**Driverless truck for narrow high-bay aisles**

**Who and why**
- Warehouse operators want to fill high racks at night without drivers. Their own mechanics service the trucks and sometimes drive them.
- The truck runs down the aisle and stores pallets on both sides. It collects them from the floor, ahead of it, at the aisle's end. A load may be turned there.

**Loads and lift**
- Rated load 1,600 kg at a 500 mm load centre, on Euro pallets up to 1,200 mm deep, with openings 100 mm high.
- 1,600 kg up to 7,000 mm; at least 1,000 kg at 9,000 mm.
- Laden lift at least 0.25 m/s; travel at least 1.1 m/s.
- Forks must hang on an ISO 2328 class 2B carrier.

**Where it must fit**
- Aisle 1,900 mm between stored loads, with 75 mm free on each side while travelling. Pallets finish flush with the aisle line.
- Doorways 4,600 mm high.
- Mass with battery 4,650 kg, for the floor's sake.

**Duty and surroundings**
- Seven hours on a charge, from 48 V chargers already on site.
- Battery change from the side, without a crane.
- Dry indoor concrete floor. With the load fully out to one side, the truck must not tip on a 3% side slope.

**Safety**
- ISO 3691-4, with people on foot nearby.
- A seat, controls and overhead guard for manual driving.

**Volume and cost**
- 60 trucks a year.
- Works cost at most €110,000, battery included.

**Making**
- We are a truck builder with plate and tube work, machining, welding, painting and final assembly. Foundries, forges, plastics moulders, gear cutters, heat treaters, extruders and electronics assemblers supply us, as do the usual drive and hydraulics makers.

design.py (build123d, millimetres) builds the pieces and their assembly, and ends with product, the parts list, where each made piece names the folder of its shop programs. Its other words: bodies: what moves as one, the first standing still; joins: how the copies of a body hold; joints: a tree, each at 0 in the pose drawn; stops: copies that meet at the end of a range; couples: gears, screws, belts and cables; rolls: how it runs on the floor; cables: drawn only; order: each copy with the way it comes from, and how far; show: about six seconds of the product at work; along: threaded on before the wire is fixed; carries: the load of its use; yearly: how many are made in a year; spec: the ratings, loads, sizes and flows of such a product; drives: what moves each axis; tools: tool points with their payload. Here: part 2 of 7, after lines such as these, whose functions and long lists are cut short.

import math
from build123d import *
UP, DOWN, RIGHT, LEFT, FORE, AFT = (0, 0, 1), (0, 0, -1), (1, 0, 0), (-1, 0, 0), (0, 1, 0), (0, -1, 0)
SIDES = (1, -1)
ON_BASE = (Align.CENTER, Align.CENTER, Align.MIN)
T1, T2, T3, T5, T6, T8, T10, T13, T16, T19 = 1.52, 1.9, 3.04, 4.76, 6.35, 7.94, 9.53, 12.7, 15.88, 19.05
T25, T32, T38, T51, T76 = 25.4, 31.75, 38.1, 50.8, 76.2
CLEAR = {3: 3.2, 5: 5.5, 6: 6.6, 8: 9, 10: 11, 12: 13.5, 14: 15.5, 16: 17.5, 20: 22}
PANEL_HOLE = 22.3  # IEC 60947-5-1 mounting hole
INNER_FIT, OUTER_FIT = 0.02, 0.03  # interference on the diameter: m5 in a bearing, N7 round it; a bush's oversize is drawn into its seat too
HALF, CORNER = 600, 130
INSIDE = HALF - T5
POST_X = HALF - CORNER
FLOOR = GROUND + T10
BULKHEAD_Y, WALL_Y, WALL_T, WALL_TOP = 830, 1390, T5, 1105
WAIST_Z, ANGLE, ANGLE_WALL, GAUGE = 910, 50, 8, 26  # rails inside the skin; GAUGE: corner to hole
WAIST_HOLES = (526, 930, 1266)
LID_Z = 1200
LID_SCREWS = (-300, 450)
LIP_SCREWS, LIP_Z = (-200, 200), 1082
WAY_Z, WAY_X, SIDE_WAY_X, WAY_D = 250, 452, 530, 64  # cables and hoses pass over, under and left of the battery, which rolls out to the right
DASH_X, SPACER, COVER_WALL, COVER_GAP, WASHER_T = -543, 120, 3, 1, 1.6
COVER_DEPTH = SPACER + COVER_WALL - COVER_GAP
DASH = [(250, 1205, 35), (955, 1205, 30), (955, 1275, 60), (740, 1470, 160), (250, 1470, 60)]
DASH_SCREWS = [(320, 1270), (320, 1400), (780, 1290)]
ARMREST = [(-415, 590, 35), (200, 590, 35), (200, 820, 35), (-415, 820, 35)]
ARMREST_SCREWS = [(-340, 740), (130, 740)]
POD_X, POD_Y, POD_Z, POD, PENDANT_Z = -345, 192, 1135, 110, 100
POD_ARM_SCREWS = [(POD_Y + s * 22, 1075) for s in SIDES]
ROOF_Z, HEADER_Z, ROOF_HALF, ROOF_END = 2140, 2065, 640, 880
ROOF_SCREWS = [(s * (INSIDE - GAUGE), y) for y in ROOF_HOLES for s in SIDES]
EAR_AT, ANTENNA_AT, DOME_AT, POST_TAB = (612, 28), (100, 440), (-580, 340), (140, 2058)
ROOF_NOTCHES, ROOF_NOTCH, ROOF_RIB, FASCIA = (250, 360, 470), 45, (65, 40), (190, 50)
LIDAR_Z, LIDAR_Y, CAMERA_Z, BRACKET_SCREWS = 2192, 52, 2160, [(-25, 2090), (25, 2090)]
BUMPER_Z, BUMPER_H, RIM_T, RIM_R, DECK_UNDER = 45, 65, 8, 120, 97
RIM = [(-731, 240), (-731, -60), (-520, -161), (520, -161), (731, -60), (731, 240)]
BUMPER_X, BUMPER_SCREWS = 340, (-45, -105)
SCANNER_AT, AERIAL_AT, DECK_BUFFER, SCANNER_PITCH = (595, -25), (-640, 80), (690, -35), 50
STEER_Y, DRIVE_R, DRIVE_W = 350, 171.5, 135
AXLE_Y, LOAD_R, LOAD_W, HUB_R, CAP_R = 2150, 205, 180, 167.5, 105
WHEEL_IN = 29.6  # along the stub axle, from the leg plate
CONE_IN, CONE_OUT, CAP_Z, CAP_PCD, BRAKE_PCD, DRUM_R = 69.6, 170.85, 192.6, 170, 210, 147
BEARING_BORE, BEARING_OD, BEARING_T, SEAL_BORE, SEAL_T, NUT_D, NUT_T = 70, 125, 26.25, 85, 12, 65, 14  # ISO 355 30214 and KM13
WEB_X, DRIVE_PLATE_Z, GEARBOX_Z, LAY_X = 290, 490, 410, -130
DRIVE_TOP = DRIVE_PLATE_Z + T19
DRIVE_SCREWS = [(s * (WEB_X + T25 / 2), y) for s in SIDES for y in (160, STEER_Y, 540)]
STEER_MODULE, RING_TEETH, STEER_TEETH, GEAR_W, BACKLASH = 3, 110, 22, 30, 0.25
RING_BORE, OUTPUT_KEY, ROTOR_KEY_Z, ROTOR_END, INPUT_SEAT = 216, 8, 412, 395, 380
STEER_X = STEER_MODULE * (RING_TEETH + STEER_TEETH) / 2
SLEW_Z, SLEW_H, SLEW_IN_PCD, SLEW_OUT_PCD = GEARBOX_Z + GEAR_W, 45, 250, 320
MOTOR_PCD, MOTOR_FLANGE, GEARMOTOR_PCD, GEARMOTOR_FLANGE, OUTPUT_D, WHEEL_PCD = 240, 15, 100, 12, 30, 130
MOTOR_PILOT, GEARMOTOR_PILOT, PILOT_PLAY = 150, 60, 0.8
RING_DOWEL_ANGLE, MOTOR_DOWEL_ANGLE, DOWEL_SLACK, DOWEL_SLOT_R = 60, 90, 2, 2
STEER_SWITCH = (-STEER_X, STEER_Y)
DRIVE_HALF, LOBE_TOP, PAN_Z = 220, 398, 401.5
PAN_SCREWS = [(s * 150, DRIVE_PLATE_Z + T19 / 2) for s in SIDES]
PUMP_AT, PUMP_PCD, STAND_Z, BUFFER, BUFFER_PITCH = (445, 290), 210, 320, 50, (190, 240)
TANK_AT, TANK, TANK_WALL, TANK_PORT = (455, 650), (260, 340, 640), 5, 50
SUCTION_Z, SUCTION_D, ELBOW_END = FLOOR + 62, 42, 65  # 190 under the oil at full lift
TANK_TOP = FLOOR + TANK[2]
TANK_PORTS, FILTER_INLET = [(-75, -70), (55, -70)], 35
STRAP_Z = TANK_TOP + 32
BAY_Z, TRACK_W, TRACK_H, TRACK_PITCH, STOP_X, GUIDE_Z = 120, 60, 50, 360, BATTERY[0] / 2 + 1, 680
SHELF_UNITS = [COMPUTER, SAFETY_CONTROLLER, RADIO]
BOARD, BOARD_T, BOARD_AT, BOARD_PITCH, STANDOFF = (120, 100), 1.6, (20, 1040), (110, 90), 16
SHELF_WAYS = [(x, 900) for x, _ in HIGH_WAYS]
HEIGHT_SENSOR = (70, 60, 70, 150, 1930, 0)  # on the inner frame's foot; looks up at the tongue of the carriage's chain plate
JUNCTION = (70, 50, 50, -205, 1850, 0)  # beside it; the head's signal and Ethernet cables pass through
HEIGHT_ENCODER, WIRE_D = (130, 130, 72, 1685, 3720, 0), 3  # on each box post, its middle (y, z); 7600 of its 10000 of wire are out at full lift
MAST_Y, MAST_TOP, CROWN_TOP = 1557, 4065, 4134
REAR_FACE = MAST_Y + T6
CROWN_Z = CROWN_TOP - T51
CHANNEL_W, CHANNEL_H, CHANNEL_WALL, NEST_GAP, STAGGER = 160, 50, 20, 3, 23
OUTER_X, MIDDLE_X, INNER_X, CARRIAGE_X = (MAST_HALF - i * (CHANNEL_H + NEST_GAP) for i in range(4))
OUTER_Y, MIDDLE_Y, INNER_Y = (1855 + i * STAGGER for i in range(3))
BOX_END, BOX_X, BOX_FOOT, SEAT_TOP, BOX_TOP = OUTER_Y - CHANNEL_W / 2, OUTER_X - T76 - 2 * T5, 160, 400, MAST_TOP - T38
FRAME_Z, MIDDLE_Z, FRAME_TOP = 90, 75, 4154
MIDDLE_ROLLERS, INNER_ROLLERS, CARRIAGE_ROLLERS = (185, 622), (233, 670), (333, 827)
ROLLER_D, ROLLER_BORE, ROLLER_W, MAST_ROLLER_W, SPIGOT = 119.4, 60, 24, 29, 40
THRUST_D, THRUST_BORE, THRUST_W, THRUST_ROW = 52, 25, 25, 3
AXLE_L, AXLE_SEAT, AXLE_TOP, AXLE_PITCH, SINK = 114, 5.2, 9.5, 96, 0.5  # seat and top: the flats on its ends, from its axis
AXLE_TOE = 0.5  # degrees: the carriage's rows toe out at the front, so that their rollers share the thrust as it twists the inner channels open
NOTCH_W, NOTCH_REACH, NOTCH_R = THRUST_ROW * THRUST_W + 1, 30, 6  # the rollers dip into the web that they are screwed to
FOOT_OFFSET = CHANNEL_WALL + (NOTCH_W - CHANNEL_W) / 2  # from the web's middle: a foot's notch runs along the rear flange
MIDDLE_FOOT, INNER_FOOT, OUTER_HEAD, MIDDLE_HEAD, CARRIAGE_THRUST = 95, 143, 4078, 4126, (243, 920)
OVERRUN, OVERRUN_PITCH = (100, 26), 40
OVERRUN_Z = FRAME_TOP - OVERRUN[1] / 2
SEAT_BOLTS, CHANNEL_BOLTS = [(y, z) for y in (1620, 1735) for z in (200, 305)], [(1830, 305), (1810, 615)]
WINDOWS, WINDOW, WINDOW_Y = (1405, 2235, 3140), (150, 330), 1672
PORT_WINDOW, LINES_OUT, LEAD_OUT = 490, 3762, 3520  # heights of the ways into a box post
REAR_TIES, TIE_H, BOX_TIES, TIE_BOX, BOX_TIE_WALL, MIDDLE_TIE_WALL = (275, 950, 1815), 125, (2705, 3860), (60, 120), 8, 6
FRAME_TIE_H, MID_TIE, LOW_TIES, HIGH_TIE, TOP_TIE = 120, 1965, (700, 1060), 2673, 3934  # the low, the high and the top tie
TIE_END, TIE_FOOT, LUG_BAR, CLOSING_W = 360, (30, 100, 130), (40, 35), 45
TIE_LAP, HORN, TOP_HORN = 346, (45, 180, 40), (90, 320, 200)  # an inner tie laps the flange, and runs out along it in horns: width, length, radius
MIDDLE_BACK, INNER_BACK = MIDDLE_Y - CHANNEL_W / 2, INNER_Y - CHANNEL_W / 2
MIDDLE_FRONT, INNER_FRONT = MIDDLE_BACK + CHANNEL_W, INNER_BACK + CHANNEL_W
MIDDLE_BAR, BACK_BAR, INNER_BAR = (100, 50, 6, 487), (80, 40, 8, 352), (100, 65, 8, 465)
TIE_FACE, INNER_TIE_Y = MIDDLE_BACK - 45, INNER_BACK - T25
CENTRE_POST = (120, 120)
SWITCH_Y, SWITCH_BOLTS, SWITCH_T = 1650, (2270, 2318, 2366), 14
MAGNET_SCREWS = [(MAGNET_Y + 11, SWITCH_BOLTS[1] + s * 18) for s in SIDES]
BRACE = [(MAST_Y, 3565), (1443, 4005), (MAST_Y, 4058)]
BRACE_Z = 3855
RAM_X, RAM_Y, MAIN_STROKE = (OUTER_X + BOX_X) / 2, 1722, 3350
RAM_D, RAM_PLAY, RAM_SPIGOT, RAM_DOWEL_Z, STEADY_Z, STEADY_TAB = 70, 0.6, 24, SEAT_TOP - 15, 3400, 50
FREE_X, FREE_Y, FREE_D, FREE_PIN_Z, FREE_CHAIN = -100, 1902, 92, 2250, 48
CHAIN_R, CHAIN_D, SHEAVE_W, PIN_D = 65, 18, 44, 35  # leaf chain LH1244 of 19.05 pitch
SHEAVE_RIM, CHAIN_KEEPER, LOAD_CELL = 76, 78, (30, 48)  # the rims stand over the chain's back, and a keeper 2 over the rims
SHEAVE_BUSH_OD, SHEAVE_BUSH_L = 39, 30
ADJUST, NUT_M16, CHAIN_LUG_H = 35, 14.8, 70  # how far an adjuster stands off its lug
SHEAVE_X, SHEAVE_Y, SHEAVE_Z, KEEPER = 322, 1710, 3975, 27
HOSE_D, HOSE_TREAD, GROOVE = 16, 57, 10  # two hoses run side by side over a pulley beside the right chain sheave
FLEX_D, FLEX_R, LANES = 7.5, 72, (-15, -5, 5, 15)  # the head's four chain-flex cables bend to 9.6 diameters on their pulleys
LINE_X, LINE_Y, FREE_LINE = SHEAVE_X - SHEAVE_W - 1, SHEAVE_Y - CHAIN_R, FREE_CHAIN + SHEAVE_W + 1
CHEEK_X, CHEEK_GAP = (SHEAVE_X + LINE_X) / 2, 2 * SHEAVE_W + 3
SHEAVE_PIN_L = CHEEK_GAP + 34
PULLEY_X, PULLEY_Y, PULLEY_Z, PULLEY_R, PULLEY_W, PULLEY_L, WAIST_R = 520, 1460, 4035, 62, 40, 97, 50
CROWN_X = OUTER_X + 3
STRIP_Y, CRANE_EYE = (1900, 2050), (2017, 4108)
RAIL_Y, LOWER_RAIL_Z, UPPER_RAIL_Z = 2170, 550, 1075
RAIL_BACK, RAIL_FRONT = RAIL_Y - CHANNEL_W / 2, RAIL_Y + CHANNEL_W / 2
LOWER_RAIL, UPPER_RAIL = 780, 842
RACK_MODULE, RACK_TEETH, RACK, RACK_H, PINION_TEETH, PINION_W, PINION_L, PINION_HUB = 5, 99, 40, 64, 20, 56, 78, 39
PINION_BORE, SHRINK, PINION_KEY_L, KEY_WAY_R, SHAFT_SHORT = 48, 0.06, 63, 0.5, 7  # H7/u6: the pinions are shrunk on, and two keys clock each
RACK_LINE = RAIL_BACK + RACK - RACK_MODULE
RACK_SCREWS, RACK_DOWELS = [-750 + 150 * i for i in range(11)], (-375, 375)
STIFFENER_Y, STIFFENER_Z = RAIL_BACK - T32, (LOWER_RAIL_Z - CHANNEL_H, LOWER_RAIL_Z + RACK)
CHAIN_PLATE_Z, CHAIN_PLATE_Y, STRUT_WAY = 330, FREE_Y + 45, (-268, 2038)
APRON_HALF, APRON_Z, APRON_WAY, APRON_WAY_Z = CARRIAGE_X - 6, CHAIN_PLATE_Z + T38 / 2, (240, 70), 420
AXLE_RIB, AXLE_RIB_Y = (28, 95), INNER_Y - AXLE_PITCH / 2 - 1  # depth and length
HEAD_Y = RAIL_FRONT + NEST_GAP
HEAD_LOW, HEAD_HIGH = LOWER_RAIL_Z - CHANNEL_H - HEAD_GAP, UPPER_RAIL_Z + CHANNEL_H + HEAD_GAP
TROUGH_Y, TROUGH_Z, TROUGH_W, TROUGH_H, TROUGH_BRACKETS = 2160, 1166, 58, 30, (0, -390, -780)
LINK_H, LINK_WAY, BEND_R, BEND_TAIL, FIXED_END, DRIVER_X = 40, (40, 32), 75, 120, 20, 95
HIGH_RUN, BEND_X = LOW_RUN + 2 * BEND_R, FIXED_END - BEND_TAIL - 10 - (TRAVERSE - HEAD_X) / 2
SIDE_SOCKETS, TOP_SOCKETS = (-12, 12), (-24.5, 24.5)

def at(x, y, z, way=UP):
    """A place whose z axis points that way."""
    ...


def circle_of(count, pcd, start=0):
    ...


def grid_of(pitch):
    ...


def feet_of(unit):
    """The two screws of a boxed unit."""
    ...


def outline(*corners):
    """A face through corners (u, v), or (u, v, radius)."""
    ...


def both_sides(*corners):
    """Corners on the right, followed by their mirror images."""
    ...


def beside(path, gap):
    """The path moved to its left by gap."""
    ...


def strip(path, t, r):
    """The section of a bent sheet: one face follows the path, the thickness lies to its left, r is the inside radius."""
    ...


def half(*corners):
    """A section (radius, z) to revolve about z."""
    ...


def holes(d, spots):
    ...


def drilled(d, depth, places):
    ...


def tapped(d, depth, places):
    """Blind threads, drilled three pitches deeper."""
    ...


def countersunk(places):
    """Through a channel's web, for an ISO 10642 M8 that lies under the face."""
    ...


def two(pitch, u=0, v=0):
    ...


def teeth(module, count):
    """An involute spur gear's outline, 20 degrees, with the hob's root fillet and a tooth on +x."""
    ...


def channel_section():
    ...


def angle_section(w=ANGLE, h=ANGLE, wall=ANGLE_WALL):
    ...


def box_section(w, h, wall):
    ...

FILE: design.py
def make_lid():
    lip = WALL_Y + WALL_T + T3
    with BuildPart() as lid:
        extrude(Plane.YZ * strip([(lip, LIP_Z - 15), (lip, LID_Z - 85), (lip - 85, LID_Z), (ARMREST[0][1], LID_Z)], T3, 4), INSIDE - 3, both=True)
        with BuildSketch():
            for edge, (x, _, _) in zip((-HALF, HALF), ARMREST):  # leaves a tongue under the armrest
                add(outline((edge, 0), (x, 0), (x, BULKHEAD_Y + 1, 3), (edge, BULKHEAD_Y + 1)))
        extrude(amount=LID_Z, mode=Mode.SUBTRACT)
        drilled(CLEAR[6], T3, [at(x, BULKHEAD_Y + T13 / 2, LID_Z) for x in LID_SCREWS] + [at(x, lip, LIP_Z, FORE) for x in LIP_SCREWS])
        drilled(CLEAR[6], T3, [at(x, y, LID_Z) for x, y in ARMREST_SCREWS])
    return lid.part


def tub(corners, wall=0, below=0):
    """The solid under a thermoformed cover, with 4 degrees of draft."""
    with BuildPart() as body:
        with BuildSketch(Plane.XY.offset(-below)):
            add(outline(*corners))
            if wall:
                offset(amount=below * math.tan(math.radians(4)) - wall)
        extrude(amount=COVER_DEPTH + below - wall, taper=4)
        fillet(body.edges().group_by(Axis.Z)[-1], 16 - wall)
    return body.part


def formed_cover(corners, screws):
    with BuildPart() as cover:
        add(tub(corners))
        add(tub(corners, COVER_WALL, 5), mode=Mode.SUBTRACT)
        drilled(CLEAR[6], COVER_WALL, [at(*p, COVER_DEPTH) for p in screws])
    return cover.part


def make_dash():
    return formed_cover(DASH, DASH_SCREWS)


def make_armrest():
    return formed_cover(ARMREST, ARMREST_SCREWS)


def make_pod_arm():
    with BuildPart() as arm:
        extrude(Plane.XZ * strip([(POD_X + POD / 2, POD_Z), (DASH_X, POD_Z), (DASH_X, POD_Z - 85)], T8, 10), 40, both=True)
        drilled(CLEAR[6], T8, [at(DASH_X + T8, y - POD_Y, z, RIGHT) for y, z in POD_ARM_SCREWS] + [at(POD_X + s * 30, 0, POD_Z) for s in SIDES])
    return arm.part


def make_bumper_deck():
    edge, end = beside(RIM, RIM_T / 2), RIM[0][1]
    with BuildPart() as deck:
        with BuildSketch():
            add(outline(edge[0], *((*p, RIM_R - RIM_T / 2) for p in edge[1:-1]), edge[-1], *both_sides((HALF + 2, end), (HALF + 2, -2, CORNER + 2))))
            holes(CLEAR[10], [(s * BUMPER_X, y) for s in SIDES for y in BUMPER_SCREWS])
            holes(CLEAR[5], [(s * SCANNER_AT[0] + k * SCANNER_PITCH / 2, SCANNER_AT[1]) for s in SIDES for k in SIDES])
            holes(PANEL_HOLE, [AERIAL_AT] + [(s * SCANNER_AT[0], SCANNER_AT[1]) for s in SIDES])
            holes(12, [(s * DECK_BUFFER[0], DECK_BUFFER[1]) for s in SIDES])
        extrude(amount=T8)
    return deck.part


def bent_bar(path, r, t, height):
    way = Vector(*path[1]) - Vector(*path[0])
    with BuildPart() as bar:
        with BuildLine():
            FilletPolyline(*path, radius=r)
        with BuildSketch(Plane(path[0], way.cross(Vector(UP)), way)):
            Rectangle(t, height)
        sweep()
    return bar.part


def make_bumper_rim():
    return bent_bar(RIM, RIM_R, RIM_T, BUMPER_H)


def make_bumper_trim():
    return bent_bar(RIM, RIM_R, RIM_T, 3)


def make_roof():
    notches = [c for y in ROOF_NOTCHES for c in ((ROOF_HALF, y, 4), (HALF + 8, y, 8), (HALF + 8, y + ROOF_NOTCH, 8), (ROOF_HALF, y + ROOF_NOTCH, 4))]
    with BuildPart() as roof:
        with BuildSketch():
            add(outline(*both_sides((500, 0, 20), (540, -12, 20), (ROOF_HALF, -12, 12), *notches, (ROOF_HALF, ROOF_END, 12))))
            with Locations((0, 330)), GridLocations(560, 110, 2, 5):  # slots between the slats
                SlotOverall(490, 65, mode=Mode.SUBTRACT)
            with Locations((0, 735)), GridLocations(560, 0, 2, 1):
                RectangleRounded(490, 190, 30, mode=Mode.SUBTRACT)
            holes(CLEAR[8], ROOF_SCREWS)
            holes(12, [DOME_AT])
        extrude(amount=T16)
    return roof.part


def make_roof_ear():
    """Doubles the roof's rear corner, outside the post."""
    with BuildPart() as ear:
        with BuildSketch():
            add(outline((540, -12), (ROOF_HALF, -12, 12), (ROOF_HALF, CORNER), (540, CORNER)))
            holes(2 * CORNER + 6, [(POST_X, CORNER)])
            holes(12, [EAR_AT])
        extrude(amount=T16 / 2, both=True)
    return ear.part


def hanging_plate(length, depth):
    with BuildPart() as plate:
        with BuildSketch(Plane.YZ):
            add(outline(*both_sides((length / 2, -depth, 6), (length / 2, 0))))
        extrude(amount=T5)
    return plate.part


def make_roof_rib():
    return hanging_plate(ROOF_RIB[0] - 8, ROOF_RIB[1])


def make_roof_fascia():
    return hanging_plate(*FASCIA)


def make_sensor_plate():
    with BuildPart() as plate:
        with BuildSketch():
            add(outline(*both_sides((170, 290, 60), (260, 600, 40), (ROOF_HALF, 600, 6), (ROOF_HALF, ROOF_END, 12))))
            holes(CLEAR[8], ROOF_SCREWS[2:])
            holes(PANEL_HOLE, [ANTENNA_AT])
        extrude(amount=T2)
    return plate.part


def make_lidar_bracket():
    with BuildPart() as bracket:
        extrude(Plane.YZ * strip([(115, LIDAR_Z), (-T5, LIDAR_Z), (-T5, 2050)], T5, 5), 50, both=True)
        drilled(CLEAR[6], T5, [at(x, -T5, z, AFT) for x, z in BRACKET_SCREWS])
        drilled(PANEL_HOLE, T5, [at(0, -T5, CAMERA_Z, AFT)])
        drilled(CLEAR[5], T5, [at(s * SCANNER_PITCH / 2, LIDAR_Y + 25, LIDAR_Z) for s in SIDES])
    return bracket.part


# ------------------------------------------------------------------ drive unit, wheels, hydraulics and electrics

RING_DOWELS, MOTOR_DOWELS, GEARMOTOR_DOWELS = circle_of(2, SLEW_OUT_PCD, RING_DOWEL_ANGLE), circle_of(2, MOTOR_PCD, MOTOR_DOWEL_ANGLE), circle_of(2, GEARMOTOR_PCD, MOTOR_DOWEL_ANGLE)
STEERING_DOWELS = [(STEER_X + x, y) for x, y in GEARMOTOR_DOWELS]
DOWEL_SLOTS = [(10, RING_DOWELS[0], RING_DOWEL_ANGLE), (10, MOTOR_DOWELS[0], MOTOR_DOWEL_ANGLE), (8, STEERING_DOWELS[0], MOTOR_DOWEL_ANGLE)]  # width, place, direction


def drive_blank():
    # Too large for the mill, it centres slewing ring and motors by dowels that are reamed in one jig
    with BuildPart() as plate:
        with BuildSketch():
            RectangleRounded(2 * (WEB_X + T25), 2 * DRIVE_HALF, 15)
            holes(MOTOR_PILOT + PILOT_PLAY, [(0, 0)])
            holes(GEARMOTOR_PILOT + PILOT_PLAY, [(STEER_X, 0)])
            holes(10, RING_DOWELS + MOTOR_DOWELS)
            holes(8, STEERING_DOWELS)
            holes(10, circle_of(4, MOTOR_PCD, 45))
            holes(CLEAR[10], circle_of(6, SLEW_OUT_PCD, 30))
            holes(8, [(STEER_X + x, y) for x, y in circle_of(4, GEARMOTOR_PCD, 45)])
            holes(CLEAR[12], [(x, y - STEER_Y) for x, y in DRIVE_SCREWS])
            holes(12, [(STEER_SWITCH[0], STEER_SWITCH[1] - STEER_Y)])
        extrude(amount=T19)
        tapped(6, 14, [at(x, s * DRIVE_HALF, T19 / 2, (0, s, 0)) for s in SIDES for x, _ in PAN_SCREWS])
    return plate.part


def make_drive_plate():
    # One dowel of each pair is pressed into its unit and stands in a slot that points at the other, so that their distance may scatter
    with BuildPart() as plate:
        add(drive_blank())
        with BuildSketch():
            for width, spot, angle in DOWEL_SLOTS:
                with Locations(spot):
                    RectangleRounded(width + DOWEL_SLACK, width, DOWEL_SLOT_R, rotation=angle)
        extrude(amount=T19, mode=Mode.SUBTRACT)
    return plate.part


def make_steering_guard():
    """One of two halves that shut the steering gears in from the wheel well."""
    with BuildPart() as pan:
        extrude(Plane.YZ * strip([(DRIVE_HALF, DRIVE_TOP), (DRIVE_HALF, PAN_Z + T2), (0.5, PAN_Z + T2)], T2, 2), WEB_X - 2, both=True)
        with BuildSketch():
            Circle(148)
            with Locations((STEER_X, 0), (-STEER_X, 0)):  # for the switch
                Circle(8)
        extrude(amount=GEARBOX_Z, mode=Mode.SUBTRACT)
        drilled(CLEAR[6], T2, [at(x, DRIVE_HALF + T2, z, FORE) for x, z in PAN_SCREWS])
    return pan.part


def gear_blank(module, count, bore, width=GEAR_W):
    r = module * (count / 2 + 1)
    return [(bore / 2 + 0.8, 0), (r, 0), (r, width), (bore / 2 + 0.8, width), (bore / 2, width - 0.8), (bore / 2, 0.8)]


def hubbed_blank(module, count, bore, width, hub, length):
    blank, r = gear_blank(module, count, bore, width), bore / 2
    return [*blank[:3], (hub, width), (hub, length - 1), (hub - 1, length), (r + 0.8, length), (r, length - 0.8), blank[-1]]


def spur_gear(module, count, bore, bolts=(), keyway=0, width=GEAR_W):
    with BuildPart() as gear:
        revolve(half(*gear_blank(module, count, bore, width)), Axis.Z)
        extrude(teeth(module, count), width, UP, mode=Mode.INTERSECT)
        if bolts:
            drilled(CLEAR[10], width, [at(x, y, width) for x, y in bolts])
        if keyway:  # DIN 6885
            Box(bore / 2 + 3.3, keyway, width, align=(Align.MIN, Align.CENTER, Align.MIN), mode=Mode.SUBTRACT)
    return gear.part


def make_ring_gear():
    return spur_gear(STEER_MODULE, RING_TEETH, RING_BORE, circle_of(6, SLEW_IN_PCD))


def make_steering_pinion():
    return spur_gear(STEER_MODULE, STEER_TEETH, OUTPUT_D, keyway=OUTPUT_KEY)


HUB_END, BOSS_Z = WHEEL_IN + LOAD_W, CONE_IN - SEAL_T
HUB_POCKET = [(80, BOSS_Z), (84, 168, 12), (139, 168, 12), (143, BOSS_Z)]  # as cast


def hub_section(pocket=()):
    """The turned faces: brake drum, seat of the tread, cap recess and bearing seats."""
    seat, rim, inner, outer = (BEARING_OD - OUTER_FIT) / 2, HUB_R - 0.02, CONE_IN + BEARING_T, CONE_OUT - BEARING_T
    return [(DRUM_R, WHEEL_IN), (rim - 1.5, WHEEL_IN), (rim, WHEEL_IN + 3), (rim, HUB_END - 1), (rim - 1, HUB_END), (CAP_R + 1, HUB_END), (CAP_R, HUB_END - 1), (CAP_R, CAP_Z), (seat + 1, CAP_Z), (seat, CAP_Z - 1), (seat, outer),
            (57, outer), (57, inner), (seat, inner), (seat, BOSS_Z + 1), (seat + 1, BOSS_Z), *pocket, (DRUM_R, BOSS_Z)]


def make_wheel_hub():
    with BuildPart() as hub:
        revolve(half(*hub_section(HUB_POCKET)), Axis.Z)
        tapped(6, 14, [at(x, y, CAP_Z) for x, y in circle_of(3, CAP_PCD, 90)])
    return hub.part


def make_hub_cap():
    with BuildPart() as cap:
        Cylinder(CAP_R - 0.4, T8, align=ON_BASE)
        drilled(CLEAR[6], T8, [at(x, y, T8) for x, y in circle_of(3, CAP_PCD, 90)])
    return cap.part


def make_pump_plate():
    with BuildPart() as plate:
        with BuildSketch():
            RectangleRounded(250, 295, 25)
            holes(150.5, [(0, 0)])
            holes(8, circle_of(4, PUMP_PCD))
            holes(CLEAR[10], grid_of(BUFFER_PITCH))
        extrude(amount=T10)
    return plate.part


def tank_body(wall=0):
    with BuildPart() as body:
        with Locations((0, 0, wall)):
            Box(*(size - 2 * wall for size in TANK), align=ON_BASE)
        fillet(body.edges(), 30 - wall)
        with Locations(*((s * (TANK[0] / 2 + 32), y, 90) for s in SIDES for y in (-55, 55))):  # flutes keep the sides flat
            add(Solid.revolve(half((0, -40 - wall), (40 + wall, -40 - wall, 39 + wall), (40 + wall, TANK[2] - 140 + wall, 39 + wall), (0, TANK[2] - 140 + wall)), 360, Axis.Z), mode=Mode.SUBTRACT)
    return body.part


def make_tank():
    with BuildPart() as tank:
        add(tank_body())
        add(tank_body(TANK_WALL), mode=Mode.SUBTRACT)
        drilled(TANK_PORT, TANK_WALL, [at(x, y, TANK[2]) for x, y in TANK_PORTS] + [at(PUMP_AT[0] - TANK_AT[0], -TANK[1] / 2, SUCTION_Z - FLOOR, AFT)])
    return tank.part


def make_tank_strap():
    rear = TANK_AT[1] - TANK[1] / 2
    with BuildPart() as strap:
        extrude(Plane.YZ * strip([(rear, TANK_TOP - 60), (rear, TANK_TOP), (BULKHEAD_Y, TANK_TOP), (BULKHEAD_Y, STRAP_Z + 18)], T3, 4), 22, both=True)
        drilled(CLEAR[8], T3, [at(0, BULKHEAD_Y, STRAP_Z, FORE)])
    return strap.part


def make_battery_stop():
    """Bolts across the ends of both tracks; the right-hand one comes off to change the battery."""
    with BuildPart() as stop:
        extrude(Plane.XZ * angle_section(), (TRACK_PITCH + TRACK_W) / 2, both=True)
        drilled(CLEAR[10], ANGLE_WALL, [at(GAUGE, s * TRACK_PITCH / 2, ANGLE_WALL) for s in SIDES])
    return stop.part


def make_battery_guide():
    with BuildPart() as guide:
        extrude(outline(*both_sides((250, 0), (250, 3), (220, T10))), T38 / 2, both=True)
    return guide.part


def make_control_shelf():
    with BuildPart() as shelf:
        with BuildSketch():
            add(outline(*both_sides((INSIDE - 5, BULKHEAD_Y + 18, 8), (INSIDE - 5, WALL_Y - 5, 8))))
            holes(CLEAR[8], [(s * (INSIDE - GAUGE), y) for s in SIDES for y in WAIST_HOLES[1:]])
            holes(6, [p for unit in SHELF_UNITS for p in feet_of(unit)])
            holes(4.2, [(BOARD_AT[0] + x, BOARD_AT[1] + y) for x, y in grid_of(BOARD_PITCH)])
            holes(WAY_D, SHELF_WAYS)
        extrude(amount=WALL_T)
    return shelf.part


def board_plug(i):
    """Two rows of eight plugs."""
    return 12 * (i % 8) - 42, 42 if i > 7 else -42


def make_interface_board():
    with BuildPart() as board:
        with BuildSketch():
            Rectangle(*BOARD)
            holes(CLEAR[3], grid_of(BOARD_PITCH))
        extrude(amount=BOARD_T)
    return board.part

# ------------------------------------------------------------------ mast

def upright(z0, z1, hand, pivots=(), threads=(), foot=None, head=None):
    """A mast channel, its back on y = 0. threads: (size, from the web's middle, height); foot, head: the heights of its thrust rollers."""
    with BuildPart() as channel:
        extrude(Pos(0, 0, z0) * channel_section(), z1 - z0)
        for d, u, z in [*((SPIGOT, -STAGGER, z) for z in pivots), *threads]:
            drilled(d, CHANNEL_WALL, [at(u, 0, z, AFT)])
        with BuildSketch(Plane.XZ):
            for u, z, way in [(FOOT_OFFSET, foot, -1)] * bool(foot) + [(0, head, 1)] * bool(head):
                with Locations((u, z + way * NOTCH_REACH)):
                    RectangleRounded(NOTCH_W, 4 * NOTCH_REACH, NOTCH_R)
        extrude(amount=-CHANNEL_WALL, mode=Mode.SUBTRACT)
        if foot:
            front, rear = (at(u, 0, z, AFT) for u, z in two(AXLE_PITCH, FOOT_OFFSET, foot))
            drilled(8, CHANNEL_WALL, [front])
            tapped(8, 16, [rear])
        if head:
            countersunk([at(u, 0, z, AFT) for u, z in two(AXLE_PITCH, 0, head)])
        if hand < 0:
            mirror(about=Plane.YZ, mode=Mode.REPLACE)
    return channel.part


def make_outer_channel(hand):
    return upright(FLOOR, CROWN_TOP, hand, threads=[(16, y - OUTER_Y, z) for y, z in CHANNEL_BOLTS], head=OUTER_HEAD)


def make_middle_channel(hand):
    return upright(MIDDLE_Z, FRAME_TOP, hand, MIDDLE_ROLLERS, foot=MIDDLE_FOOT, head=MIDDLE_HEAD)


def make_inner_channel(hand):
    return upright(FRAME_Z, FRAME_TOP, hand, INNER_ROLLERS, [(10, *p) for p in two(OVERRUN_PITCH, 0, OVERRUN_Z)], foot=INNER_FOOT)


AXLE_R, AXLE_FLAT = THRUST_BORE / 2 - 0.01, (AXLE_L - THRUST_ROW * THRUST_W) / 2
AXLE_SECTION = [(0, -AXLE_L / 2), (AXLE_R - 0.5, -AXLE_L / 2), (AXLE_R, 0.5 - AXLE_L / 2), (AXLE_R, AXLE_L / 2 - 0.5), (AXLE_R - 0.5, AXLE_L / 2), (0, AXLE_L / 2)]
TOE_SHIFT = THRUST_W * math.sin(math.radians(AXLE_TOE))  # the front roller keeps its height over the seat
TOED = Rot(0, AXLE_TOE, 0) * Pos(TOE_SHIFT, 0)


def flatted_axle(hole, seat=Location()):
    """seat: how flats and holes lie to the axis."""
    with BuildPart() as axle:
        revolve(half(*AXLE_SECTION), Axis.Z)
        with Locations(*(seat * Pos(x, 0, s * AXLE_L / 2) for s in SIDES for x in (-AXLE_SEAT - AXLE_R, AXLE_TOP + AXLE_R))):
            Box(2 * AXLE_R, THRUST_BORE, 2 * AXLE_FLAT, mode=Mode.SUBTRACT)
        drilled(hole, THRUST_BORE, [seat * at(AXLE_TOP, 0, z, RIGHT) for z, _ in two(AXLE_PITCH)])
    return axle.part


def make_thrust_axle():
    return flatted_axle(CLEAR[8])


def make_carriage_axle():
    """The end with the narrower top flat goes to the rear."""
    return flatted_axle(CLEAR[8], TOED)


def make_head_axle():
    """Tapped, since at a frame's head the screws come from outside."""
    return flatted_axle(8)


def make_thrust_shim():
    """Its gauge is picked to leave 0.3 of play at the frames' tightest place."""
    with BuildPart() as shim:
        with BuildSketch():
            RectangleRounded(AXLE_L - AXLE_PITCH, THRUST_BORE, 2)
            holes(CLEAR[8], [(0, 0)])
        extrude(amount=T1)
    return shim.part


def make_overrun_stop():
    """Keeps the carriage in the inner frame if the forks are set down on a rack."""
    with BuildPart() as plate:
        with BuildSketch():
            RectangleRounded(*OVERRUN, 3)
            holes(CLEAR[10], two(OVERRUN_PITCH))
        extrude(amount=T19)
    return plate.part


def flat_bar(width, t, length):
    with BuildPart() as bar:
        Box(width, t, length, align=ON_BASE)
    return bar.part


def angle_bar(size, length):
    with BuildPart() as bar:
        extrude(angle_section(*size[:3]), length / 2, both=True)
    return bar.part


def make_middle_face_bar():
    return angle_bar(MIDDLE_BAR, FRAME_TOP - MIDDLE_Z)


def make_middle_back_bar():
    return angle_bar(BACK_BAR, CROWN_Z - MIDDLE_Z)


def make_inner_face_bar():
    return angle_bar(INNER_BAR, FRAME_TOP - FRAME_Z)


def make_ram_seat():
    r = RAM_SPIGOT / 2
    with BuildPart() as seat:
        with BuildSketch(Plane.YZ):
            add(outline((MAST_Y, BOX_FOOT), (1642, BOX_FOOT, 10), (1642, 345, 25), (1695, 345, 25), (1695, FLOOR), (BOX_END, FLOOR), (BOX_END, SEAT_TOP), (MAST_Y, SEAT_TOP)))
        extrude(amount=T76 / 2, both=True)
        tapped(16, 24, [at(s * T76 / 2, y, z, (s, 0, 0)) for s in SIDES for y, z in SEAT_BOLTS])  # from both faces, so that it serves either side
        with Locations((0, RAM_Y, SEAT_TOP)):
            add(Solid.revolve(half((0, 0), (r, 0), (r, -30), (0, -30 - 0.6 * r)), 360, Axis.Z), mode=Mode.SUBTRACT)
        drilled(8, T76, [at(T76 / 2, RAM_Y, RAM_DOWEL_Z, RIGHT)])  # the dowel keeps the ram's port at the window
    return seat.part


def make_rear_post():
    return flat_bar(T76, T6, BOX_TOP - SEAT_TOP)


def make_closing_strip():
    """Shuts the box post between its inner web and the channel's flange."""
    return flat_bar(CLOSING_W, T6, BOX_TOP - SEAT_TOP)


def post_web(ways, spots, notches=()):
    """One side of a box post. ways: (y, z, width, height, radius); spots: (diameter, places)."""
    with BuildPart() as web:
        with BuildSketch(Plane.YZ):
            add(outline((MAST_Y, BOX_FOOT), (BOX_END, BOX_FOOT), (BOX_END, BOX_TOP), (MAST_Y, BOX_TOP)))
            for y, z, *size in [*((WINDOW_Y, z, *WINDOW, 12) for z in WINDOWS), *ways]:
                with Locations((y, z)):
                    RectangleRounded(*size, mode=Mode.SUBTRACT)
            with Locations((RAM_Y, STEADY_Z + T13 / 2)):
                Rectangle(STEADY_TAB + 0.4, T13 + 0.4, mode=Mode.SUBTRACT)
            for z in notches:
                with Locations((MAST_Y, z + TIE_BOX[1] / 2)):
                    Rectangle(2 * (T6 + TIE_BOX[0]), TIE_BOX[1] + 0.6, mode=Mode.SUBTRACT)
            for d, places in spots:
                holes(d, places)
        extrude(amount=T5)
    return web.part


def make_post_web():
    return post_web([(1650, LEAD_OUT, 56, 100, 27)], [(CLEAR[16], SEAT_BOLTS), (6, feet_of(HEIGHT_ENCODER))])


def make_inner_web():
    """The lower window lets a spanner at the ram's port."""
    return post_web([(1665, PORT_WINDOW, 150, 150, 25), (LINE_Y, LINES_OUT, 56, 120, 27)], [(10, [(RAM_Y, RAM_DOWEL_Z)])], BOX_TIES)


def make_ram_steady():
    """With the cap it holds the top of the barrel straight, so that the rod stands as if clamped."""
    w, tab = T76 / 2, STEADY_TAB / 2
    with BuildPart() as steady:
        with BuildSketch():
            add(outline(*both_sides((w, -46), (w, -tab), (w + T5, -tab), (w + T5, tab), (w, tab), (w, BOX_END - T6 - RAM_Y))))
            holes(RAM_D + RAM_PLAY, [(0, 0)])
        extrude(amount=T13)
    return steady.part


def make_post_cap():
    """Lies over both box posts, and grips the heads of both channels from outside."""
    arm, end = OUTER_X + 25, STRIP_Y[0] - 5
    with BuildPart() as cap:
        with BuildSketch():
            add(outline(*both_sides((OUTER_X, MAST_Y), (arm, 1640, 40), (arm, end, 10), (OUTER_X, end), (OUTER_X, BOX_END), (BOX_X, BOX_END), (BOX_X, 1686, 10), (350, 1630, 30))))
            holes(RAM_D + RAM_PLAY, [(s * RAM_X, RAM_Y) for s in SIDES])
            holes(12, [(s * OUTER_X, BOX_END) for s in SIDES])  # reliefs for the channels' corners
            with Locations(*((s * BOX_X, RAM_Y) for s in SIDES)):
                Rectangle(RAM_D, 50, mode=Mode.SUBTRACT)
        extrude(amount=T38)
    return cap.part


def make_crane_lug():
    screw = OUTER_Y + AXLE_PITCH / 2
    with BuildPart() as lug:
        with BuildSketch(Plane.YZ):
            add(outline((screw + 12, MAST_TOP), (STRIP_Y[1] + 5, MAST_TOP, 5), (STRIP_Y[1] + 5, CROWN_TOP, 5), (screw - 8, CROWN_TOP), (screw - 8, OUTER_HEAD + 12), (screw + 12, OUTER_HEAD + 12, 10)))
            holes(18, [CRANE_EYE])
        extrude(amount=T13)
    return lug.part


def make_rear_tie():
    with BuildPart() as plate:
        Box(2 * BOX_X, T6, TIE_H, align=(Align.CENTER, Align.MIN, Align.MIN))
    return plate.part


def horned_tie(height, below=True, above=True, size=HORN):
    """The horns ease the step in stiffness where a tie meets the channel."""
    w, long, r = size
    horn = lambda z, way, has: [(TIE_LAP - w, z, r), (INNER_X - CHANNEL_H - 3, z + way * long, 6), (TIE_LAP, z + way * long)] if has else [(TIE_LAP, z)]
    with BuildPart() as plate:
        with BuildSketch(Plane.XZ):
            add(outline(*both_sides(*horn(0, -1, below), *horn(height, 1, above)[::-1])))
        extrude(amount=-T25)
    return plate.part


def make_inner_tie():
    return horned_tie(FRAME_TIE_H)


def make_inner_foot_tie():
    return horned_tie(FRAME_TIE_H, below=False)


def make_inner_top_tie():
    return horned_tie(CROWN_TOP - TOP_TIE, above=False, size=TOP_HORN)


def box_tie(half_width, wall):
    with BuildPart() as tube:
        extrude(Plane.YZ * box_section(*TIE_BOX, wall), half_width, both=True)
    return tube.part


def make_box_tie():
    """Runs through the inner webs to the outer ones, and keeps the box posts from twisting."""
    return box_tie(OUTER_X - T5, BOX_TIE_WALL)


def make_middle_tie():
    return box_tie(TIE_END, MIDDLE_TIE_WALL)


def make_tie_foot():
    """Closes a tie's end, and stands in the corner of the back bar."""
    return flat_bar(*TIE_FOOT)


def make_crown_foot():
    return flat_bar(*LUG_BAR, TIE_BOX[1])


def centre_post(z0, z1):
    with BuildPart() as column:
        extrude(Pos(0, 0, z0) * box_section(*CENTRE_POST, 3), z1 - z0)
    return column.part


def make_centre_post():
    return centre_post(REAR_TIES[0], BOX_TIES[0])


def make_upper_centre_post():
    return centre_post(BOX_TIES[0] + TIE_BOX[1], BOX_TIES[1])


def make_magnet_vane():
    foot, y = MID_TIE + TIE_BOX[1], MAGNET_SCREWS[0][0]
    with BuildPart() as vane:
        with BuildSketch(Plane.YZ):
            add(outline((y - 17, foot), (y + 17, foot), (y + 17, SWITCH_BOLTS[1] + 32, 6), (y - 17, SWITCH_BOLTS[1] + 32, 6)))
            holes(5, MAGNET_SCREWS)
        extrude(amount=T6)
    return vane.part


def make_switch_pad():
    with BuildPart() as pad:
        with BuildSketch():
            RectangleRounded(50, 140, 6)
            holes(8, [(0, z - SWITCH_BOLTS[1]) for z in SWITCH_BOLTS])
        extrude(amount=T13)
    return pad.part


def make_guard_strip():
    with BuildPart() as guard:
        with BuildSketch(Plane.YZ):
            add(outline((STRIP_Y[0], 790), (STRIP_Y[1], 790, 10), (STRIP_Y[1], MAST_TOP), (STRIP_Y[0], MAST_TOP)))
        extrude(amount=T2)
    return guard.part


def make_brace_wedge():
    with BuildPart() as wedge:
        extrude(Plane.YZ * outline(*WEDGE), T5 / 2, both=True)
    return wedge.part


def along(a, b, gap):
    """The point that far from a toward b."""
    p = Vector(*a) + (Vector(*b) - Vector(*a)).normalized() * gap
    return p.X, p.Y


BRACE_PATH = [along(BRACE[0], BRACE[1], 12), BRACE[1], along(BRACE[2], BRACE[1], 16)]
WEDGE = [(MAST_Y, BRACE_PATH[0][1] + 20), along(BRACE[0], BRACE[1], 33), (*BRACE[1], 6), BRACE_PATH[2], (MAST_Y, BRACE_PATH[2][1])]


def make_brace():
    """The grey portal over the mast's rear: a beam with a sloping top, and two arms."""
    foot, knee = Vector(0, *BRACE[0]), Vector(0, *BRACE[1])
    face = Plane(foot, RIGHT, Vector(RIGHT).cross(knee - foot))
    with BuildPart() as brace:
        extrude(Plane.YZ * strip(BRACE_PATH, T3, 4), OUTER_X, both=True)
        with BuildSketch(face):
            RectangleRounded(2 * BOX_X, 2 * (BRACE_Z - foot.Z) / (knee - foot).normalized().Z, 8)
        extrude(amount=T3 + 1, both=True, mode=Mode.SUBTRACT)
    return brace.part


def make_outer_chain_lug():
    """Lies under the top tie, against which the chain pulls it."""
    with BuildPart() as lug:
        with BuildSketch():
            add(outline(*both_sides((24, REAR_FACE), (24, LINE_Y + 24, 12))))
            holes(16, [(0, LINE_Y)])
        extrude(amount=T25)
    return lug.part


def make_inner_chain_lug():
    """Welded all round to the foot tie's rear face, so that the chain loads its seams in shear."""
    with BuildPart() as lug:
        Box(*LUG_BAR, CHAIN_LUG_H, align=(Align.CENTER, Align.MAX, Align.MIN))
        drilled(CLEAR[16], CHAIN_LUG_H, [at(0, SHEAVE_Y + CHAIN_R - INNER_TIE_Y, CHAIN_LUG_H)])
    return lug.part


def make_cable_eye():
    with BuildPart() as eye:
        with BuildSketch(Plane.XZ):
            add(outline((0, -60), (88, -60, 35), (88, 60, 10), (0, 60)))
            with Locations((58, -20)):
                SlotOverall(52, 30, 90, mode=Mode.SUBTRACT)
        extrude(amount=T10 / 2, both=True)
    return eye.part


def make_outrigger_foot():
    with BuildPart() as foot:
        with BuildSketch(Plane.YZ):
            RectangleRounded(80, 108, 8)
        extrude(amount=T38)
    return foot.part


def make_outrigger():
    with BuildPart() as arm:
        extrude(Plane.YZ * box_section(60, 60, 4), 190)
    return arm.part


def make_crown():
    front = BOX_END - NEST_GAP
    with BuildPart() as crown:
        with BuildSketch():
            add(outline(*both_sides((CROWN_X, MAST_Y, 5), (CROWN_X, front, 5), (MIDDLE_X, front, 3), (MIDDLE_X, MIDDLE_BACK), (BACK_BAR[3], MIDDLE_BACK), (BACK_BAR[3], INNER_TIE_Y - 6, 3))))
            add(outline(*both_sides((400, 1590, 25), (400, 1650, 25), (215, 1650, 25), (215, 1740, 25))), mode=Mode.SUBTRACT)
            holes(CLEAR[20], [(s * RAM_X, RAM_Y) for s in SIDES])
        extrude(amount=T51)
    return crown.part


def make_sheave_cheek():
    with BuildPart() as cheek:
        with BuildSketch(Plane.YZ):
            add(outline(*both_sides((40, -45, 38), (40, CROWN_Z - SHEAVE_Z))))
            holes(PIN_D + 0.3, [(0, 0)])
            holes(6, [(KEEPER, 0)])
        extrude(amount=T16 / 2, both=True)
    return cheek.part


def make_chain_keeper():
    """Between the cheeks, close over sheave and pulley, so that a slack chain or line can't climb out."""
    side = round(CROWN_Z - SHEAVE_Z - CHAIN_KEEPER)
    with BuildPart() as bar:
        Box(CHEEK_GAP, side, side, align=(Align.CENTER, Align.CENTER, Align.MAX))
    return bar.part


def make_pulley_bracket():
    with BuildPart() as bracket:
        with BuildSketch(Plane.YZ):
            add(outline((1640, CROWN_Z + 6), (1640, CROWN_TOP - 6), (PULLEY_Y - 38, CROWN_TOP - 6, 10), (PULLEY_Y - 38, PULLEY_Z - 38, 30), (PULLEY_Y + 38, PULLEY_Z - 38, 30), (PULLEY_Y + 70, CROWN_Z + 6, 15)))
            holes(PIN_D + 0.3, [(PULLEY_Y, PULLEY_Z)])
        extrude(amount=T13)
    return bracket.part


PIN_R = PIN_D / 2 - 0.025


def pin_end(z, way=1):
    """A pin's end beyond z, with its groove for a DIN 471 circlip."""
    corners = [(PIN_R, 0), (16.5, 0), (16.5, 1.6), (PIN_R, 1.6), (PIN_R, 5), (PIN_R - 1, 6), (0, 6)]
    return [(r, z + way * s) for r, s in corners][::way]


PULLEY_SEAT = PULLEY_X - CROWN_X - T13
CROSS_PIN = (-FREE_LINE - SHEAVE_W / 2 - 0.5, FREE_CHAIN + SHEAVE_W / 2 + 0.5)
SHEAVE_PIN = [(0, -7), (33, -7), (34, -6), (34, 0), (PIN_R, 0), (PIN_R, SHEAVE_PIN_L - 1.5), (PIN_R - 1.5, SHEAVE_PIN_L), (0, SHEAVE_PIN_L)]


def make_pulley_pin():
    with BuildPart() as pin:
        revolve(half((0, -T13 + 1), (PIN_R - 1, -T13 + 1), (PIN_R, -T13 + 2), (PIN_R, 0), (23, 0), (23, PULLEY_SEAT - 0.4), (PIN_R, PULLEY_SEAT - 0.4), *pin_end(PULLEY_SEAT + PULLEY_L + 0.5)), Axis.Z)
    return pin.part


def make_sheave_pin():
    with BuildPart() as pin:
        revolve(half(*SHEAVE_PIN), Axis.Z)
        drilled(CLEAR[6], 7, [at(KEEPER, 0, 0)])
    return pin.part


def make_cross_pin():
    with BuildPart() as pin:
        revolve(half(*pin_end(CROSS_PIN[0], -1), *pin_end(CROSS_PIN[1])), Axis.Z)
    return pin.part


def make_chain_sheave():
    w, tread, rim, seat = SHEAVE_W / 2, CHAIN_R - CHAIN_D / 2, SHEAVE_RIM, (SHEAVE_BUSH_OD - OUTER_FIT) / 2
    with BuildPart() as sheave:
        revolve(half((seat + 0.4, -w), (rim - 1, -w), (rim, 1 - w), (rim, 5 - w), (tread, 5 - w), (tread, w - 5), (rim, w - 5), (rim, w - 1), (rim - 1, w), (seat + 0.4, w), (seat, w - 1), (seat, 1 - w)), Axis.Z)
    return sheave.part


def acetal_wheel(w, *rim):
    """Runs on its pin without a bush; rim is one half of its outside, from the face to the middle."""
    bore = PIN_D / 2 + 0.1
    with BuildPart() as wheel:
        side = [(bore, w - 0.8), (bore + 0.8, w), *rim]
        revolve(half(*side, *((r, -z) for r, z in side[::-1])), Axis.Z)
    return wheel.part


def make_hose_pulley():
    w, rim, groove = SHEAVE_W / 2, SHEAVE_RIM, HOSE_D / 2 + 0.5
    return acetal_wheel(w, (rim - 1, w), (rim, w - 1), (rim, GROOVE + groove), (HOSE_TREAD, GROOVE + groove), (HOSE_TREAD, GROOVE - groove), (rim, GROOVE - groove))


def make_cable_pulley():
    w, rim, tread, groove = SHEAVE_W / 2, SHEAVE_RIM, FLEX_R - FLEX_D / 2, FLEX_D / 2 + 0.25
    grooves = [corner for u in LANES[:1:-1] for corner in ((rim, u + groove), (tread, u + groove), (tread, u - groove), (rim, u - groove))]
    return acetal_wheel(w, (rim - 1, w), (rim, w - 1), *grooves)


def make_wire_spool():
    """The height encoder's wire runs between its two discs."""
    w, r = PULLEY_L / 2, PULLEY_R
    return acetal_wheel(w, (r - 3, w), (r, w - 3), (r, w - PULLEY_W), (WAIST_R, w - PULLEY_W))


def make_ram_foot():
    """Spans the inner frame, so that both channels carry the free-lift ram."""
    with BuildPart() as foot:
        with BuildSketch():
            add(outline(*both_sides((INNER_X - CHANNEL_H, INNER_BACK), (INNER_X - CHANNEL_H, INNER_FRONT))))
            holes(6, feet_of(HEIGHT_SENSOR) + feet_of(JUNCTION))
            holes(20, [(FREE_X, FREE_Y)])
        extrude(amount=T32)
    return foot.part


def make_ram_collar():
    with BuildPart() as collar:
        with BuildSketch():
            add(outline(*both_sides((70, INNER_TIE_Y), (70, FREE_Y - 30, 20), (59, FREE_Y - 10, 20), (59, FREE_Y + 59, 58))))
            holes(FREE_D + 1, [(0, FREE_Y)])
            holes(16, [(s * FREE_CHAIN, FREE_Y - CHAIN_R) for s in SIDES])
        extrude(amount=T25)
    return collar.part


CROSS_HEAD = 70


def make_cross_head():
    with BuildPart() as head:
        with BuildSketch(Plane.YZ):
            add(outline(*both_sides((38, -CROSS_HEAD, 5), (38, CHAIN_KEEPER, 5))))
            holes(PIN_D, [(0, 0)])
        extrude(amount=T51 / 2, both=True)
        tapped(20, 30, [at(0, 0, -CROSS_HEAD, DOWN)])
    return head.part


def make_cross_keeper():
    """A roof on the cross head, close over both sheaves and the pulley."""
    with BuildPart() as plate:
        with BuildSketch():
            add(outline((CROSS_PIN[0], -30, 8), (CROSS_PIN[1], -30, 8), (CROSS_PIN[1], 30, 8), (CROSS_PIN[0], 30, 8)))
        extrude(amount=T8)
    return plate.part


# ------------------------------------------------------------------ carriage, head and forks

def make_carriage_cheek():
    with BuildPart() as cheek:
        with BuildSketch(Plane.YZ):
            add(outline((1840, 180, 10), (1990, 180, 30), (STIFFENER_Y, 320, 20), (STIFFENER_Y, STIFFENER_Z[1]), (RAIL_BACK, STIFFENER_Z[1]), (RAIL_BACK, UPPER_RAIL_Z + CHANNEL_H), (2010, UPPER_RAIL_Z + CHANNEL_H, 20), (1840, 995, 60)))
            holes(SPIGOT, [(INNER_Y, z) for z in CARRIAGE_ROLLERS])
            holes(8, [p for z in CARRIAGE_THRUST for p in two(AXLE_PITCH, INNER_Y, z)])
            with Locations(*((INNER_Y, z) for z in CARRIAGE_THRUST)):
                RectangleRounded(NOTCH_W, 2 * NOTCH_REACH, NOTCH_R, mode=Mode.SUBTRACT)
            with Locations((1965, 650)):
                RectangleRounded(120, 180, 40, mode=Mode.SUBTRACT)
        extrude(amount=T19)
    return cheek.part


def make_chain_plate():
    w, rear, beam = CARRIAGE_X - T19, CHAIN_PLATE_Y, HEIGHT_SENSOR[3]
    tongue = [(beam + s * 50, y, 10) for s, y in ((-1, rear), (-1, rear - 65), (1, rear - 65), (1, rear))]
    with BuildPart() as plate:
        with BuildSketch():
            add(outline((-w, rear), *tongue, (w, rear), (w, STIFFENER_Y), (-w, STIFFENER_Y)))
            holes(126, [(FREE_X, FREE_Y)])  # clears the ram's collar
            holes(CLEAR[16], [(FREE_X + s * FREE_CHAIN, FREE_Y + CHAIN_R) for s in SIDES])
        extrude(amount=T38)
    return plate.part


def make_carriage_apron():
    """Carries the lower side thrust from the chain plate up to the rail stiffener; a spanner reaches the adjusters through it."""
    with BuildPart() as apron:
        with BuildSketch(Plane.XZ):
            add(outline(*both_sides((APRON_HALF, APRON_Z, 6), (APRON_HALF, STIFFENER_Z[0]))))
            with Locations((FREE_X, APRON_WAY_Z)):
                SlotOverall(*APRON_WAY, mode=Mode.SUBTRACT)
        extrude(amount=-T5)
    return apron.part


def make_cheek_gusset():
    """Under the chain plate, beside the lower thrust rollers."""
    with BuildPart() as gusset:
        extrude(Plane.XZ * outline((0, 0), (-110, 0), (-110, -15), (-15, -145), (0, -145)), T13 / 2, both=True)
    return gusset.part


def make_cheek_rib():
    """Runs back from gusset or strut over a row of thrust rollers."""
    with BuildPart() as rib:
        extrude(outline((0, 0), (-45, 0), (-12, -100), (0, -100)), T13 / 2, both=True)
    return rib.part


def make_axle_rib():
    """Under an upper cheek rib; it backs the narrow strip of the cheek that the axle's rear end bears on."""
    depth, long = AXLE_RIB
    with BuildPart() as rib:
        extrude(Plane.XZ * outline((0, 0), (-12, 0), (-depth, -depth, 30), (-8, -long), (0, -long)), T10 / 2, both=True)
    return rib.part


def make_cheek_strut():
    """Between the upper thrust rollers, round the cross head's path."""
    w = CARRIAGE_X - T19
    with BuildPart() as strut:
        with BuildSketch():
            add(outline(*both_sides((w, RAIL_BACK - T10), (w, CHAIN_PLATE_Y), (w - 45, CHAIN_PLATE_Y), (w - 80, CHAIN_PLATE_Y + 38, 80))))
            holes(WAY_D, [STRUT_WAY])
        extrude(amount=T13)
    return strut.part


def make_carriage_web():
    with BuildPart() as web:
        with BuildSketch(Plane.XZ):
            add(outline(*both_sides((CARRIAGE_X - T19, STIFFENER_Z[1]), (CARRIAGE_X - T19, UPPER_RAIL_Z + 20))))
            with Locations((0, 810)):
                RectangleRounded(380, 310, 60, mode=Mode.SUBTRACT)
        extrude(amount=T10)
    return web.part


def make_rail_stiffener():
    """Behind the lower rail, whose ends carry head and load."""
    with BuildPart() as bar:
        Box(2 * LOWER_RAIL, T32, STIFFENER_Z[1] - STIFFENER_Z[0])
    return bar.part


END_SCREWS = [(s * (CHANNEL_W - CHANNEL_WALL) / 2, 30) for s in SIDES]


def traverse_rail(length, rack_side):
    """A channel along x, its back on z = 0, with threads and dowel holes for its rack, which are drilled after welding."""
    with BuildPart() as channel:
        extrude(Plane.YZ * channel_section(), length, both=True)
        tapped(8, 20, [at(x, rack_side * END_SCREWS[0][0], 0, DOWN) for x in RACK_SCREWS])
        drilled(10, CHANNEL_H, [at(x, rack_side * END_SCREWS[0][0], 0, DOWN) for x in RACK_DOWELS])
    return channel.part


def make_upper_rail():
    with BuildPart() as channel:
        add(traverse_rail(UPPER_RAIL, -1))
        tapped(10, 20, [at(s * UPPER_RAIL, y, z, (s, 0, 0)) for s in SIDES for y, z in END_SCREWS])
    return channel.part


def make_lower_rail():
    return traverse_rail(LOWER_RAIL, 1)


def make_upper_end_plate():
    """Reaches forward to stop the head's back plate."""
    rear, front = -CHANNEL_W / 2 - 2 - T6, HEAD_Y + T19 - RAIL_Y
    with BuildPart() as plate:
        with BuildSketch(Plane.YZ):
            add(outline((rear, -95, 8), (-20, -95, 20), (front, -10, 20), (front, CHANNEL_H, 8), (rear, CHANNEL_H, 8)))
            holes(CLEAR[10], END_SCREWS)
        extrude(amount=T13)
    return plate.part


def make_lower_end_plate():
    """Ties the rail's end to its stiffener; the head's rollers pass under and over it."""
    w, rear, way, low = CHANNEL_W / 2, STIFFENER_Y - RAIL_Y, CHANNEL_W / 2 - CHANNEL_WALL + 1, -CHANNEL_H
    with BuildPart() as plate:
        with BuildSketch(Plane.YZ):
            add(outline((rear, low, 4), (-way, low), (-way, 1 - CHANNEL_WALL), (way, 1 - CHANNEL_WALL), (way, low), (w, low, 4), (w, 0, 4), (-way, 0, 4), (-way, RACK, 12), (rear, RACK, 4)))
        extrude(amount=T13)
    return plate.part


def make_cable_rail():
    """A slotted cover behind the upper rail's overhang, which keeps hands off the upper rack."""
    top = UPPER_RAIL_Z + 20
    with BuildPart() as bar:
        with BuildSketch(Plane.XZ):
            add(outline((CARRIAGE_X, 980), (UPPER_RAIL, 980), (UPPER_RAIL, top), (CARRIAGE_X, top)))
            with Locations((620, 1028)):
                SlotOverall(380, 12, mode=Mode.SUBTRACT)
            holes(32, [(807, 1030)])
        extrude(amount=T6 / 2, both=True)
    return bar.part


def make_trough():
    """The energy chain's lower run lies in it."""
    w, length = TROUGH_W / 2, UPPER_RAIL + FIXED_END + LINK_H
    with BuildPart() as trough:
        extrude(Plane.YZ.offset(-UPPER_RAIL) * strip([(w, TROUGH_H), (w, 0), (-w, 0), (-w, TROUGH_H)], T2, 2), length, RIGHT)
        drilled(CLEAR[5], T2, [at(FIXED_END + LINK_H / 2 + x, w + T2, LINK_H / 2, FORE) for x in SIDE_SOCKETS])
    return trough.part


def make_trough_bracket():
    under = TROUGH_Z - T2 - T5
    with BuildPart() as bracket:
        extrude(Plane.YZ * strip([(RAIL_BACK, UPPER_RAIL_Z + 22), (RAIL_BACK, under), (TROUGH_Y + TROUGH_W / 2, under)], T5, 5), 25, both=True)
    return bracket.part


def make_chain_driver():
    """Stands on the head and carries the energy chain's moving end."""
    front, top = TROUGH_Y + TROUGH_W / 2 + 16, HIGH_RUN + LINK_H / 2
    with BuildPart() as driver:
        extrude(Plane.YZ * strip([(TROUGH_Y - TROUGH_W / 2 - 6, top), (front, top), (front, HEAD_HIGH + T19)], T5, 5), 30, both=True)
        drilled(CLEAR[5], T5, [at(0, TROUGH_Y + y, top + T5) for y in TOP_SOCKETS])
    return driver.part


def make_rack():
    m, slope = RACK_MODULE, math.tan(math.radians(20))
    gap = math.pi * m / 4 + BACKLASH / 2
    with BuildPart() as rack:
        with BuildSketch():
            add(outline(*both_sides((LOWER_RAIL, m - RACK), (LOWER_RAIL, m))))
            with GridLocations(math.pi * m, 0, RACK_TEETH, 1):
                add(outline(*both_sides((gap - 1.25 * m * slope, -1.25 * m), (gap + m * slope, m))), mode=Mode.SUBTRACT)
            holes(CLEAR[8], [(x, RAIL_BACK + CHANNEL_WALL / 2 - RACK_LINE) for x in RACK_SCREWS])
            holes(10, [(x, RAIL_BACK + CHANNEL_WALL / 2 - RACK_LINE) for x in RACK_DOWELS])
        extrude(amount=RACK_H)
    return rack.part

PINION_BLANK = hubbed_blank(RACK_MODULE, PINION_TEETH, PINION_BORE, PINION_W, PINION_HUB, PINION_L)
